We keep hearing the same complaint from players with floating tremolos: bend one string and the others go flat, break one and the whole guitar is out. I want us to make a tremolo stabilizer, a small unit in the rear cavity that gives the bridge a firm zero but still lets the player pull the arm up. Pushing the arm down has to stay free. I see about 1,500 a year, priced in the middle of the market. It should feel solid, but it isn't a boutique piece.

It has to go into an ordinary guitar with hand tools, without routing the body or altering the bridge. The cavity has a flat wooden floor and is 16 mm deep. We get a 22 mm wide gap between the tension springs and 85 mm from the resting block to the spring claw, moving parts included. The block's flat face spans the full depth of the cavity. Keep it under 45 g. Block positions vary, so allow 6 mm of adjustment. The push at which it gives way should be settable from 20 N to 30 N at any of those positions, with at least 4 mm of pull-up left. Fingers should do the adjusting, with a common key or screwdriver at most to hold something still. Some players will want to lock it as a hard stop, good for a 60 N push.

It will be pulled thousands of times a year, by people with sweaty hands, and must come back to the same pitch every time. We're a small machine shop with mills, lathes, saws, a press and finishing. We can also buy castings, sheet work, mouldings, springs, plating and standard hardware.

---

**What the bridge needs to feel**

A floating bridge rests where string pull balances the springs. To hold it there I need something that does not move until the block pushes harder than a set force, and then gives way smoothly. Pushing the arm down must simply take the block away from it.

A fixed block would give the zero but no pull-up. A spring linkage that centres the bridge both ways would have to be hooked to the block, which the brief rules out altering. So I choose a one-way plunger that only touches the block. Its spring is already compressed at rest, and a metal stop holds it there. The guitar's springs are tightened slightly so that the block leans on the plunger with less than the preload.

**One stop, two independent settings**

The simple version has a shoulder on the plunger stopping against the front guide. Its reach is then fixed, so 6 mm of adjustment would mean slots in the base and moving the whole unit. The spring would also be pushing the two guides apart all the time, through the base.

Instead I put the stop at the rear. An M4 rod joins the plunger to two nuts. The spring pushes forward from the rear post onto the preload nut, and the stop nut's head meets the outer face of the same post. At rest the preload closes on itself through that post, and the base carries only the push of the leaning block. The stop nut sets the reach and the preload nut sets the force, each at 0.7 mm a turn.

The ball can stand 4.7 to 12.2 mm out of the front post, a range of 7.5 mm. Letting the plunger out relaxes the spring, so the user also winds the preload nut back by the same amount.

**Sizing the spring**

The spring is 1.2 mm music wire, 9.5 mm outside, with eight active coils. Its rate is Gd⁴/(8D³n) = 81,500 × 1.2⁴/(8 × 8.3³ × 8), about 4.6 N/mm. Free length is 27.5 mm. With the preload nut right back the spring is 19.5 mm long and gives 4.6 × 8 = 37 N.

The stop nut's 20 mm sleeve and the preload nut's 4.5 mm spigot meet at that point, so nobody can wind the spring solid. Ten turns close at 12 mm, which leaves 7.5 mm of coil travel. After 4 mm of pull-up the block pushes with 4.6 × 12 = 55 N. If the coils do close, the load is 4.6 × 15.5, about 72 N. I use that as the worst load. The wire then sees 8FD/(πd³), about 880 MPa, or some 1,060 MPa with the curvature factor. Closed coils of this wire may see about 0.56 × 2,150 = 1,200 MPa.

**Guides that can be tightened**

The plunger slides in the front post and the stop nut's sleeve in the rear one. The bores are 6.5 H7 and the shafts 6.43 h7, so the play is 0.07 to 0.10 mm. That slides freely but can be felt, and some players want a hard stop as well. A set screw bearing on the shaft would mark it and push it off centre. I slit each post and draw its two jaws together with an M2.5 screw above the bore.

The slit runs through the bore and down to the base, so the hinge is the 1.5 mm base. Ending it in the bore would leave 3.75 mm of metal below, a much stiffer hinge. Taking up 0.10 mm at the bore means about 0.10 × 11.5/6.25 = 0.18 mm at the screw, or 0.4 of a turn.

At 0.15 N m the screw pulls about 0.15/(0.2 × 0.0025) = 300 N. Leverage about the base raises that to some 550 N on the shaft. Two faces at a friction of 0.15 would hold 165 N. Closing the jaws uses up part of this, so I estimate 110 to 140 N per post.

**The frame on the cavity floor**

The frame is 47 mm long and 11 mm wide, with posts 5 mm thick. The axis is 7 mm above the floor, which lets the 10 mm preload nut clear the base by 0.5 mm. In a pull-up the rear post takes the spring load. At 72 N and 6.25 mm above the middle of the base that is 450 N mm. On an 11 × 1.5 mm section it gives about 110 MPa, even if the floor helps with none of it.

Four ears on a 28 × 15 mm pattern take 2.2 mm wood screws. Their 2.8 mm holes leave the 4 mm heads a ring 0.5 mm wide to bear on, 0.2 mm at the narrowest once pushed back. The thrust always goes rearward, so the fitter pushes the frame back against the shanks before tightening.

A folded sheet frame would be cheap, but a 1.5 mm wall is a poor guide and leaves no metal for a clamp thread. Casting or forging tools do not pay at 1,500 a year. I mill the frame from brass flat bar, with both bores reamed from one end so that they line up. It stays on a carrier of spare stock until the last set-up, because the thin base would flex. The ears blend into the sides at 2.2 mm radius, which lets a 4 mm cutter through.

Free-cutting brass cuts quickly, takes small threads well and does not rust. It is heavy, but the mass limit allows it.

**The turned pieces and what I buy**

The plunger is turned from brass rod, 16 mm long, so at full reach 4.6 mm of it is still in the front post. A 4 mm bearing ball is pressed into its nose and stands 0.8 mm proud, giving point contact on a block that swings. Both nuts come from straight-knurled brass rod, which saves a knurling operation. The stop nut's sleeve, stop face and thread are cut in one chucking so that the head seats squarely.

The rod is a brass M4 × 55 set screw with a dog point and a 2 mm hexagon socket, made to order at this length. Its point bottoms in the plunger and thread lock holds it. A nylon patch near the socket end brakes the stop nut, which is unloaded during every pull-up. The clamp screws have patches too. The spring is nickel plated, and the screws are stainless.

**Putting it together**

1. Start both clamp screws in the frame.
2. Put the spring on the preload nut's spigot and lower both between the posts.
3. Press the ball into the plunger, put thread lock in its hole, grease its outside, slide it into the front post and clamp it.
4. Feed the rod through the rear post and drive it through the preload nut until it bottoms in the plunger.
5. Pass the stop nut's sleeve through the rear post and screw it on until the head seats. Release the front clamp.
6. Set reach and force, snug the clamps, and check that the slider returns. Pack the wood screws loose.

**Check against the brief**

- Zero with a string bent or broken: not shown. The lean must outlast a bend, yet stay under the preload when a string breaks; both forces have to be worked out.
- Arm pushed down: met, the block simply leaves the ball.
- Cavity depth, 16 mm: met, 14.55 mm over the clamp screw heads.
- Gap between springs, 22 mm: met, 19.8 mm over the ears.
- Length, 85 mm: met. The worst case is 76.9 mm, at full reach with the block pushed right to the front post.
- Mass under 45 g: met by estimate, about 38 g with wood screws; to be weighed.
- Adjustment of 6 mm: met, 7.5 mm.
- Force from 20 to 30 N: met at every reach. At the shortest reach the range is 14 to 37 N. The 37 N needs a spring at nominal rate; a soft one gives less.
- Pull-up of 4 mm: met for a block that stays square, 4.7 mm at the shortest reach, where it meets the front post. A block that tilts as it swings can touch the top of the post sooner, so I advise a reach of 6.2 mm or more, which still leaves 6 mm of adjustment. To be tested on a guitar.
- Finger adjustment: not shown. At 37 N and a friction of 0.2 the preload nut needs about 0.05 N m. The stop nut needs about 0.11 N m, including up to 0.06 from its patch. That is 22 N at the rim, with 6 mm free beside the head; if fingertips can't give it in a guitar, the stop nut needs a larger head. A 2 mm key holds the rod meanwhile; for the preload nut the front clamp can do it too.
- Hard stop at 60 N: to be tested. One clamp should hold 110 N or more.
- Fitting with hand tools, bridge unaltered: met for the wood screws, which are driven from above. The clamp screws face sideways, 12.3 mm above the floor, so the screwdriver has to come in at a slant over a tension spring. That access is to be tested in a guitar; if it fails, the heads must take a ball-ended key.
- Return to pitch, life and sweat: to be tested. The bare bearing ball is the likeliest piece to rust and must become a stainless one.
- Mid-market cost: not costed.

Some weak spots stay open. The bare ball will click and can dent a soft block unless the fitter adds a pad, which the kit still lacks. Tightening a clamp fully overloads the brass, which yields at about 310 MPa: the 2 mm hinge strip comes to 97,000 × 0.75 × 0.016/2 = 580 MPa if it flexes alone, and the jaw beside the bore to 300 × 5.3/4.2 = 380 MPa. Before release the jaws must be thicker and the slit wider at the base. There is no inward stop of its own; the bridge, the front post or the closed coils end the travel. If the stop nut is unscrewed past the 12.2 mm setting, the plunger leaves its guide and the nut eventually comes off; the rod needs an end stop, and about 5 mm more length to carry it, since at that setting it ends inside the nut's head.

design.py (build123d, millimetres) builds the pieces and their assembly, and ends with product, the parts list, where each made piece names the folder of its shop programs. Its other words: bodies: what moves as one, the first standing still; joins: how the copies of a body hold; joints: a tree, each at 0 in the pose drawn; after: joints that move first; holds_by: the pair that keeps a setting, or hand, or load; stops: copies that meet at the end of a range; springs: their two ends; order: each copy with the way it comes from, and how far; show: about six seconds of the product at work; stands: false if it is held, hung or bolted down; mounted: what a wall, door or bench holds; comes_out: pulls right out; beside: lies by the product; part_of: the larger machine; yearly: how many are made in a year; spec: the ratings, loads, sizes and flows of such a product; tolerances: datums, sizes and fits that matter, by piece.

FILE: design.py
"""Guitar tremolo stabilizer: a preloaded plunger that gives a floating bridge a firm zero. The plunger points along +y."""
from math import cos, radians, sin, tan

from build123d import *


# Frame
FRAME_L, FRAME_W, FRAME_H, CORNER_R = 47, 11, 14.5, 0.5
BASE_T, POST_T, POST_CHAMFER, SLIT_W = 1.5, 5, 1, 2
EAR_ALONG, EAR_ACROSS, EAR_D, EAR_BLEND_R = 28, 15, 4.8, 2.2
EAR_HOLE_D, EAR_BREAK = 2.8, 0.1  # kept to the coarse clearance for ST2.2, so that the heads seat all round
AXIS_Z, BORE_D = 7, 6.5  # both guides are reamed H7, in line
BORE_CHAMFER = 0.5  # clears the root of the stop nut's sleeve
CLAMP_Z = 12.3
CLAMP_CLEAR_D = 2.7  # in the jaw under the head; the other jaw is tapped

# Slider: its machine threads, like the clamp screws', are drawn plain
ROD_D, ROD_PITCH, ROD_CHAMFER = 4, 0.7, 0.5  # ISO metric M4, in the plunger and both nuts
ROD_L, ROD_ENGAGED = 55, 11  # its length, and how much of it is locked in the plunger
DOG_D, DOG_L = 2.5, 2  # DIN 915 dog point, which bottoms and centres in the plunger's drill cone
SOCKET_AF, SOCKET_L = 2, 2.5  # an ISO 2936 hexagon key holds the rod while the stop nut is set
PATCH_FROM, PATCH_TO = 2, 12  # from the socket end: a nylon patch that brakes the stop nut with 0.04 to 0.06 N m
GUIDE_PLAY = 0.07  # up to 0.1 with h7 shafts
SLIDE_D, EDGE = BORE_D - GUIDE_PLAY, 0.3  # plunger, sleeve and spigot
PLUNGER_L, NOSE_R = 16, 0.5
PLUNGER_THREAD_L = 9.7
BALL_D, BALL_PROUD, BALL_SEAT_D = 4, 0.8, 3.98  # a pressed-in ball meets the tremolo block
NOSE_D, NOSE_L = SLIDE_D - 0.1, 3  # the nose tapers, so that it clears the guide when the ball has swollen it
DRILL_POINT = 118  # floors of the plunger's holes
HEAD_D, HEAD_L, HEAD_CHAMFER = 10, 5.5, 0.5
ROOT_R = 0.4  # where sleeve and spigot meet their heads
KNURL_TEETH, KNURL_DEPTH = 32, 0.3  # straight knurl, 1 mm pitch
SLEEVE_L, SPIGOT_L = 20, 4.5  # they meet while the coils still have room for the whole stroke
SLEEVE_BORE_D, SLEEVE_BORE_L = 4.3, 13.5  # leaves three diameters of thread at the head

# Spring
WIRE_D, SPRING_D, ACTIVE_COILS, SPRING_FITTED = 1.2, 9.5, 8, 27
SPRING_FREE = 27.5  # 4.6 N/mm: the preload nut sets 2 to 37 N

# Screws
CLAMP_D, CLAMP_PITCH, CLAMP_HEAD_D, CLAMP_HEAD_H = 2.5, 0.45, 4.5, 1.7  # JIS B 1111 pan head, M2.5
CLAMP_L = 10
WOOD_D, WOOD_PITCH, WOOD_L, WOOD_HEAD_D, WOOD_HEAD_H = 2.2, 0.8, 10, 4, 1.6  # ST2.2 thread, ISO 7049 pan head
WOOD_CORE_D, WOOD_POINT_L, WOOD_TAPER, WOOD_TILT = 1.5, 2.4, 18, 6
WOOD_PLACES = [(18.5, -13.6, 43), (22.5, -12.7, 53), (21.3, -7.9, 66), (24.8, -5.6, 76)]  # x, y, heading: loose until fitting

POST_Y, POST_INNER_Y, JAW_W = (FRAME_L - POST_T) / 2, FRAME_L / 2 - POST_T, (FRAME_W - SLIT_W) / 2
PRELOAD_NUT_Y = SPRING_FITTED - POST_INNER_Y
PLUNGER_Y = PRELOAD_NUT_Y + HEAD_L
BALL_Z = PLUNGER_L + BALL_PROUD - BALL_D / 2
BALL_SEAT_Z = BALL_Z - BALL_D / 2 / sin(radians(DRILL_POINT / 2))  # apex of the cone in which the ball bottoms
ROD_SEAT_Z = ROD_ENGAGED + DOG_D / 2 / tan(radians(DRILL_POINT / 2))  # and of the one in which the rod does
TAP_DRILL_D = ROD_D - ROD_PITCH
STROKE = PLUNGER_Y + PLUNGER_L + BALL_PROUD - FRAME_L / 2  # until the ball is flush with the front post
SLEEVE_GAP = POST_T + SPRING_FITTED - SLEEVE_L - SPIGOT_L
UP, DOWN = (Align.CENTER, Align.CENTER, Align.MIN), (Align.CENTER, Align.CENTER, Align.MAX)


def base_outline():
    with BuildSketch() as base:
        RectangleRounded(FRAME_W, FRAME_L, CORNER_R)
        with GridLocations(EAR_ACROSS, EAR_ALONG, 2, 2):
            Circle(EAR_D / 2)
        sides = base.vertices().filter_by_position(Axis.X, -FRAME_W / 2 - 0.01, FRAME_W / 2 + 0.01)
        fillet(sides.filter_by_position(Axis.Y, -POST_INNER_Y, POST_INNER_Y), EAR_BLEND_R)
    return base.sketch


def make_frame():
    with BuildPart() as frame:
        # Posts, their jaws, and the chamfers on the jaws' inner top edges
        with BuildSketch(), GridLocations(0, 2 * POST_Y, 1, 2):
            RectangleRounded(FRAME_W, POST_T, CORNER_R)
        extrude(amount=AXIS_Z)
        with BuildSketch(Plane.XY.offset(AXIS_Z)), GridLocations(JAW_W + SLIT_W, 2 * POST_Y, 2, 2):
            RectangleRounded(JAW_W, POST_T, CORNER_R)
        extrude(amount=FRAME_H - AXIS_Z)
        with BuildSketch(Plane.YZ), Locations((0, FRAME_H - POST_CHAMFER / 2)):
            Trapezoid(2 * (POST_INNER_Y + POST_CHAMFER), POST_CHAMFER, 45, rotation=180)
        extrude(amount=FRAME_W, both=True, mode=Mode.SUBTRACT)
        # Base with its screw ears; in fitting it is pushed back onto the shanks before they are tightened
        extrude(base_outline(), amount=BASE_T)
        with Locations((0, 0, BASE_T)), GridLocations(EAR_ACROSS, EAR_ALONG, 2, 2):
            CounterSinkHole(EAR_HOLE_D / 2, EAR_HOLE_D / 2 + EAR_BREAK, counter_sink_angle=90)
        # Guides
        with Locations(Plane.XZ.offset(FRAME_L / 2)), Locations((0, AXIS_Z)):
            CounterSinkHole(BORE_D / 2, BORE_D / 2 + BORE_CHAMFER, counter_sink_angle=90)
        # Clamps: each screw draws the jaws of its slit post together, to take up play or to lock the slider
        with Locations(Plane.YZ.offset(FRAME_W / 2)), Locations((-POST_Y, CLAMP_Z), (POST_Y, CLAMP_Z)):
            CounterBoreHole(CLAMP_D / 2, CLAMP_CLEAR_D / 2, FRAME_W / 2)
        # The slit runs on under the guide to the base, so that the jaws close the play and spring back
        with Locations((0, 0, BASE_T)):
            Box(SLIT_W, FRAME_L, FRAME_H, align=UP, mode=Mode.SUBTRACT)
    return frame.part


def point_length(d):
    """Length of a drill's cone."""
    return d / 2 / tan(radians(DRILL_POINT / 2))


def make_plunger():
    with BuildPart() as plunger:
        Cylinder(SLIDE_D / 2, PLUNGER_L - NOSE_L, align=UP)
        with Locations((0, 0, PLUNGER_L)):
            Cone(SLIDE_D / 2, NOSE_D / 2, NOSE_L, align=DOWN)
        fillet(plunger.edges().sort_by(Axis.Z)[-1], NOSE_R)
        chamfer(plunger.edges().sort_by(Axis.Z)[0], EDGE)
        # Tap drill hole and ball seat
        with BuildSketch(Plane.XZ):
            Polygon((0, 0), (TAP_DRILL_D / 2, 0), (TAP_DRILL_D / 2, ROD_SEAT_Z - point_length(TAP_DRILL_D)),
                    (0, ROD_SEAT_Z), align=None)
            Polygon((0, BALL_SEAT_Z), (BALL_SEAT_D / 2, BALL_SEAT_Z + point_length(BALL_SEAT_D)),
                    (BALL_SEAT_D / 2, PLUNGER_L), (0, PLUNGER_L), align=None)
        revolve(axis=Axis.Z, mode=Mode.SUBTRACT)
        # Thread for the rod
        with Locations(Rot(180, 0, 0)):
            CounterSinkHole(ROD_D / 2, ROD_D / 2 + EDGE, PLUNGER_THREAD_L, 90)
    return plunger.part


def knurled_nut(sleeve_l):
    """A knurled head below z = 0 and a sleeve above it, threaded through."""
    with BuildPart() as nut:
        Cylinder(HEAD_D / 2, HEAD_L, align=DOWN)
        chamfer(nut.edges().filter_by(GeomType.CIRCLE), HEAD_CHAMFER)
        Cylinder(SLIDE_D / 2, sleeve_l, align=UP)
        root, end = nut.edges().filter_by(GeomType.CIRCLE).group_by(SortBy.RADIUS)[0].sort_by(Axis.Z)
        fillet(root, ROOT_R)
        chamfer(end, EDGE)
        with Locations(Pos(Z=sleeve_l), Pos(Z=-HEAD_L) * Rot(180, 0, 0)):
            CounterSinkHole(ROD_D / 2, ROD_D / 2 + EDGE, counter_sink_angle=90)
        with BuildSketch():
            with PolarLocations(HEAD_D / 2, KNURL_TEETH):
                RegularPolygon(KNURL_DEPTH, 4)
        extrude(amount=-HEAD_L, mode=Mode.SUBTRACT)
    return nut.part


def make_preload_nut():
    return knurled_nut(SPIGOT_L)


def make_stop_nut():
    with BuildPart() as nut:
        add(knurled_nut(SLEEVE_L))
        with Locations((0, 0, SLEEVE_L)):
            Hole(SLEEVE_BORE_D / 2, SLEEVE_BORE_L)
    return nut.part


def make_spring():
    """The room that the coils take between the rear post and the preload nut."""
    with BuildPart() as spring:
        Cylinder(SPRING_D / 2, SPRING_FITTED, align=UP)
        Hole(SPRING_D / 2 - WIRE_D)
    return spring.part


def make_rod():
    """A long set screw, with its point at z = 0."""
    with BuildPart() as rod:
        with Locations((0, 0, -DOG_L)):
            Cylinder(ROD_D / 2, ROD_L - DOG_L, align=DOWN)
        chamfer(rod.edges().sort_by(Axis.Z)[0], ROD_CHAMFER)
        chamfer(rod.edges().sort_by(Axis.Z)[-1], (ROD_D - DOG_D) / 2)
        Cylinder(DOG_D / 2, DOG_L, align=DOWN)
        with BuildSketch(Plane.XY.offset(-ROD_L)):
            RegularPolygon(SOCKET_AF / 2, 6, major_radius=False)
        extrude(amount=SOCKET_L, mode=Mode.SUBTRACT)
    return rod.part


def make_tip_ball():
    with BuildPart() as ball:
        Sphere(BALL_D / 2)
    return ball.part


def pan_head(d, h):
    """A domed head on z = 0 with a cross recess."""
    with BuildPart() as head:
        with BuildSketch(Plane.XZ):
            with BuildLine():
                rim = Polyline((0.25 * d, h), (0, h), (0, 0), (d / 2, 0), (d / 2, 0.4 * h))
                RadiusArc(rim @ 0, rim @ 1, d / 3)
            make_face()
        revolve(axis=Axis.Z)
        with BuildSketch(Plane.XZ, Plane.YZ):
            Polygon((-0.3 * d, h), (-0.1 * d, 0.3 * h), (0.1 * d, 0.3 * h), (0.3 * d, h), align=None)
        extrude(amount=0.07 * d, both=True, mode=Mode.SUBTRACT)
        with Locations((0, 0, h)):
            Cone(0.05 * d, 0.15 * d, 0.7 * h, align=DOWN, mode=Mode.SUBTRACT)
    return head.part


def make_clamp_screw():
    with BuildPart() as screw:
        Cylinder(CLAMP_D / 2, CLAMP_L, align=DOWN)
        chamfer(screw.edges().sort_by(Axis.Z)[0], EDGE)
        add(pan_head(CLAMP_HEAD_D, CLAMP_HEAD_H))
    return screw.part


def wood_groove(turns, taper=0):
    """The groove of the coarse thread. It rises from z = 0 and ends on the core."""
    radius = WOOD_CORE_D / 2 - turns * WOOD_PITCH * tan(radians(taper))
    with BuildPart() as groove:
        with BuildLine():
            Helix(WOOD_PITCH / cos(radians(taper)), turns * WOOD_PITCH, radius, cone_angle=taper)
        with BuildSketch(Plane.XZ), Locations((radius, 0)):
            Trapezoid(0.95 * WOOD_PITCH, WOOD_PITCH / 2, 60, rotation=90, align=(Align.CENTER, Align.MAX))
        sweep(is_frenet=True)
    return groove.part


def make_wood_screw():
    turns = int((WOOD_L - WOOD_POINT_L) / WOOD_PITCH)
    with BuildPart() as screw:
        with BuildSketch(Plane.XZ):
            Polygon((0, 0), (0, -WOOD_L), (0.1, -WOOD_L), (WOOD_D / 2, WOOD_POINT_L - WOOD_L), (WOOD_D / 2, 0), align=None)
        revolve(axis=Axis.Z)
        for turn in range(turns):
            with Locations((0, 0, -(turn + 1.75) * WOOD_PITCH)):
                add(wood_groove(1), rotation=(0, 0, -90), mode=Mode.SUBTRACT)
        with Locations((0, 0, -(turns + 2.75) * WOOD_PITCH)):  # the thread runs on down the point
            add(wood_groove(2, WOOD_TAPER), rotation=(0, 0, -90), mode=Mode.SUBTRACT)
        add(pan_head(WOOD_HEAD_D, WOOD_HEAD_H))
    return screw.part


if __name__ == "__main__":
    forward, rearward, across = (-90, 0, 0), (90, 0, 0), (0, 90, 0)
    lying = Location((0, 0, WOOD_HEAD_D / 2 * cos(radians(WOOD_TILT))), (90 - WOOD_TILT, 0, 0))
    clamp_screw, wood_screw = make_clamp_screw(), make_wood_screw()
    assembly = Compound(children=[
        Location((0, 0, 0)) * make_frame(),  # Frame-1
        Location((0, PLUNGER_Y, AXIS_Z), forward) * make_plunger(),  # Plunger-1
        Location((0, PLUNGER_Y + BALL_Z, AXIS_Z), forward) * make_tip_ball(),  # Tip ball-1
        Location((0, PLUNGER_Y + ROD_ENGAGED, AXIS_Z), forward) * make_rod(),  # Rod, thread lock-1
        Location((0, PRELOAD_NUT_Y, AXIS_Z), rearward) * make_preload_nut(),  # Preload nut-1
        Location((0, -FRAME_L / 2, AXIS_Z), forward) * make_stop_nut(),  # Stop nut-1
        Location((0, -POST_INNER_Y, AXIS_Z), forward) * make_spring(),  # Spring-1
        *[Location((FRAME_W / 2, y, CLAMP_Z), across) * clamp_screw for y in (-POST_Y, POST_Y)],  # Clamp screw
        *[Location((x, y, 0), (0, 0, heading)) * lying * wood_screw for x, y, heading in WOOD_PLACES],  # Wood screw
    ])

ROD = "Rod, thread lock-1"
ROD_THREAD_Z = -DOG_L - (TAP_DRILL_D - DOG_D) / 2  # the thread starts on the cone behind the dog point
WOOD_SCREWS = [f"Wood screw-{n + 1}" for n in range(len(WOOD_PLACES))]
CLAMPS = [("rear clamp", "Clamp screw-1", -POST_Y), ("front clamp", "Clamp screw-2", POST_Y)]
CLAMP_OUT = FRAME_W / CLAMP_PITCH * 360  # right out of the post; once off the tapped jaw it only slides
ON_AXIS = {"at": [0, 0, AXIS_Z], "axis": [0, 1, 0]}
PER_MM = 360 / ROD_PITCH
WOUND_BACK = 7 * ROD_PITCH  # the preload nut is wound back as far as the plunger is to be let out, or the spring goes slack
MOST_PRELOAD = -SLEEVE_GAP * PER_MM
LEAST_REACH, MOST_REACH = (WOUND_BACK - SLEEVE_GAP) * PER_MM, WOUND_BACK * PER_MM  # the ball stands 4.7 to 12.2 out of the post

product = {
    "name": "Guitar tremolo stabilizer",
    "yearly": 1500,
    "part_of": "electric guitar",
    "stands": False,
    "mounted": ["Frame-1"],
    "beside": WOOD_SCREWS,
    "pieces": {
        "Frame": {"folder": "frame", "material": "brass C360", "finish": "brass"},
        "Plunger": {"folder": "plunger", "material": "brass C360", "finish": "brass"},
        "Preload nut": {"folder": "preload_nut", "material": "brass C360", "finish": "brass"},
        "Stop nut": {"folder": "stop_nut", "material": "brass C360", "finish": "brass"},
        "Spring": {"folder": "spring", "material": "spring steel", "finish": "nickel"},
        "Rod, thread lock": {"bought": f"socket set screw DIN 915 M{ROD_D}x{ROD_L}, light nylon patch {PATCH_FROM} to {PATCH_TO} mm from the socket end",
                             "material": "brass", "finish": "brass",
                             "threads": [{"male": True, "d": ROD_D, "pitch": ROD_PITCH, "from": [0, 0, -ROD_L], "to": [0, 0, ROD_THREAD_Z]}]},
        "Tip ball": {"bought": f"BALL {BALL_D}"},
        "Clamp screw": {"bought": f"pan head screw JIS B1111 M{CLAMP_D}x{CLAMP_L}, cross recess, nylon locking patch",
                        "material": "stainless steel 304", "finish": "stainless steel",
                        "threads": [{"male": True, "d": CLAMP_D, "pitch": CLAMP_PITCH, "from": [0, 0, 0], "to": [0, 0, -CLAMP_L]}]},
        "Wood screw": {"bought": f"pan head wood screw {WOOD_D} x {WOOD_L}, cross recess",
                       "material": "stainless steel 304", "finish": "stainless steel"},
    },
    "bodies": {
        "frame": ["Frame-1"],
        "stop nut": ["Stop nut-1"],
        "plunger": ["Plunger-1", "Tip ball-1", ROD],
        "preload nut": ["Preload nut-1"],
        **{name: [screw] for name, screw, _ in CLAMPS},
    },
    "joins": [["Tip ball-1", "Plunger-1", "press"], [ROD, "Plunger-1", "glue"]],
    "joints": [
        # The spring holds the slider on its stop. The tremolo block pushes it in, at most until the block meets the front post.
        # Even at most preload the coils have 7.5 to go, and they bear being pressed solid (72 N, 880 MPa)
        {"name": "stroke", "type": "turn-slide", "on": "frame", "moves": "stop nut", **ON_AXIS,
         "range": [-STROKE, 0], "holds_by": "load"},
        # The rod's patch keeps the reach while the stop nut is off the post and while the preload nut is turned.
        # Each nut's range shifts with the other's setting; turned on past its range, the stop nut comes off
        {"name": "reach", "type": "screw", "on": "stop nut", "moves": "plunger", **ON_AXIS, "pitch": ROD_PITCH,
         "range": [LEAST_REACH, MOST_REACH], "after": {"preload": -WOUND_BACK * PER_MM}, "holds_by": ["Stop nut-1", ROD]},
        {"name": "preload", "type": "screw", "on": "plunger", "moves": "preload nut", **ON_AXIS, "pitch": ROD_PITCH,
         "range": [MOST_PRELOAD, 0], "holds_by": ["Preload nut-1", ROD]},
        # At 0 the head just seats. A third of a turn further in takes up the play, and half a turn (0.15 N m) locks the slider.
        *[{"name": name, "type": "screw", "on": "frame", "moves": name, "at": [0, y, CLAMP_Z], "axis": [1, 0, 0], "pitch": CLAMP_PITCH,
           "range": [0, CLAMP_OUT], "comes_out": True, "holds_by": [screw, "Frame-1"]} for name, screw, y in CLAMPS],
    ],
    "stops": [
        {"joint": "stroke.slide", "at": 0, "between": ["Stop nut-1", "Frame-1"]},
        {"joint": "reach", "at": LEAST_REACH, "between": ["Preload nut-1", "Stop nut-1"]},
        {"joint": "preload", "at": MOST_PRELOAD, "between": ["Preload nut-1", "Stop nut-1"]},
        {"joint": "preload", "at": 0, "between": ["Preload nut-1", "Plunger-1"]},
        *[{"joint": name, "at": 0, "between": [screw, "Frame-1"]} for name, screw, _ in CLAMPS],
    ],
    "springs": [{"copy": "Spring-1", "from": ["frame", [0, -POST_INNER_Y, AXIS_Z]], "to": ["preload nut", [0, PRELOAD_NUT_Y, AXIS_Z]]}],
    "order": [
        {"put": ["Frame-1"]},
        {"put": ["Clamp screw-1", "Clamp screw-2"], "from": [1, 0, 0], "travel": 15},
        {"group": "sprung nut", "steps": [
            {"put": ["Preload nut-1"]},
            {"put": ["Spring-1"], "from": [0, -1, 0], "travel": 10}]},
        {"put": ["@sprung nut"], "from": [0, 0, 1], "travel": 20},
        {"group": "plunger and ball", "steps": [
            {"put": ["Plunger-1"]},
            {"put": ["Tip ball-1"], "from": [0, 1, 0], "travel": 8}]},
        {"put": ["@plunger and ball"], "from": [0, 1, 0], "travel": 15},  # greased, with thread lock in its hole
        # The key drives the rod through the preload nut and home in the plunger, which the front clamp holds meanwhile
        {"put": [ROD], "from": [0, -1, 0], "travel": 60},
        {"put": ["Stop nut-1"], "from": [0, -1, 0], "travel": 30},
        *[{"put": [screw], "from": [0, 0, 1], "travel": 15} for screw in WOOD_SCREWS],
    ],
    "show": [
        {"move": {"stroke.slide": -5}, "seconds": 1.2},  # the arm is pulled up
        {"move": {"stroke.slide": 0}, "seconds": 0.7},  # the spring returns the bridge to zero
        {"move": {"preload": -1440}, "seconds": 1.3},  # more force
        {"move": {"stroke.turn": -720, "reach": 720}, "seconds": 0.9},  # more reach
        {"move": {"stroke.slide": -4}, "seconds": 1.2},
        {"move": {"stroke.slide": 0}, "seconds": 0.9},
    ],
    "tolerances": {
        "Frame": {"features": [{"at": [0, y, AXIS_Z], "d": BORE_D, "size": "H7"} for y in (-POST_Y, POST_Y)]},
        "Plunger": {"features": [{"at": [SLIDE_D / 2, 0, PLUNGER_L / 2], "size": "h7"}, {"at": [0, 0, BALL_Z], "d": BALL_SEAT_D, "size": "H7"}]},
        "Stop nut": {"features": [{"at": [SLIDE_D / 2, 0, SLEEVE_L / 2], "size": "h7"}]},
    },
    "spec": {
        "size": [60, None, 14.5],
        "loads": [{"on": "Tip ball-1", "newtons": 72, "way": [0, -1, 0]}],
        # The hand works the stroke through the guitar's arm and block
        "work": [{"drive": "stroke.slide", "by": "hand", "out": "stroke.slide", "travel": 4},
                 {"drive": "preload", "by": "finger", "out": "preload"},
                 {"drive": "reach", "by": "finger", "out": "reach"}],
    },
}
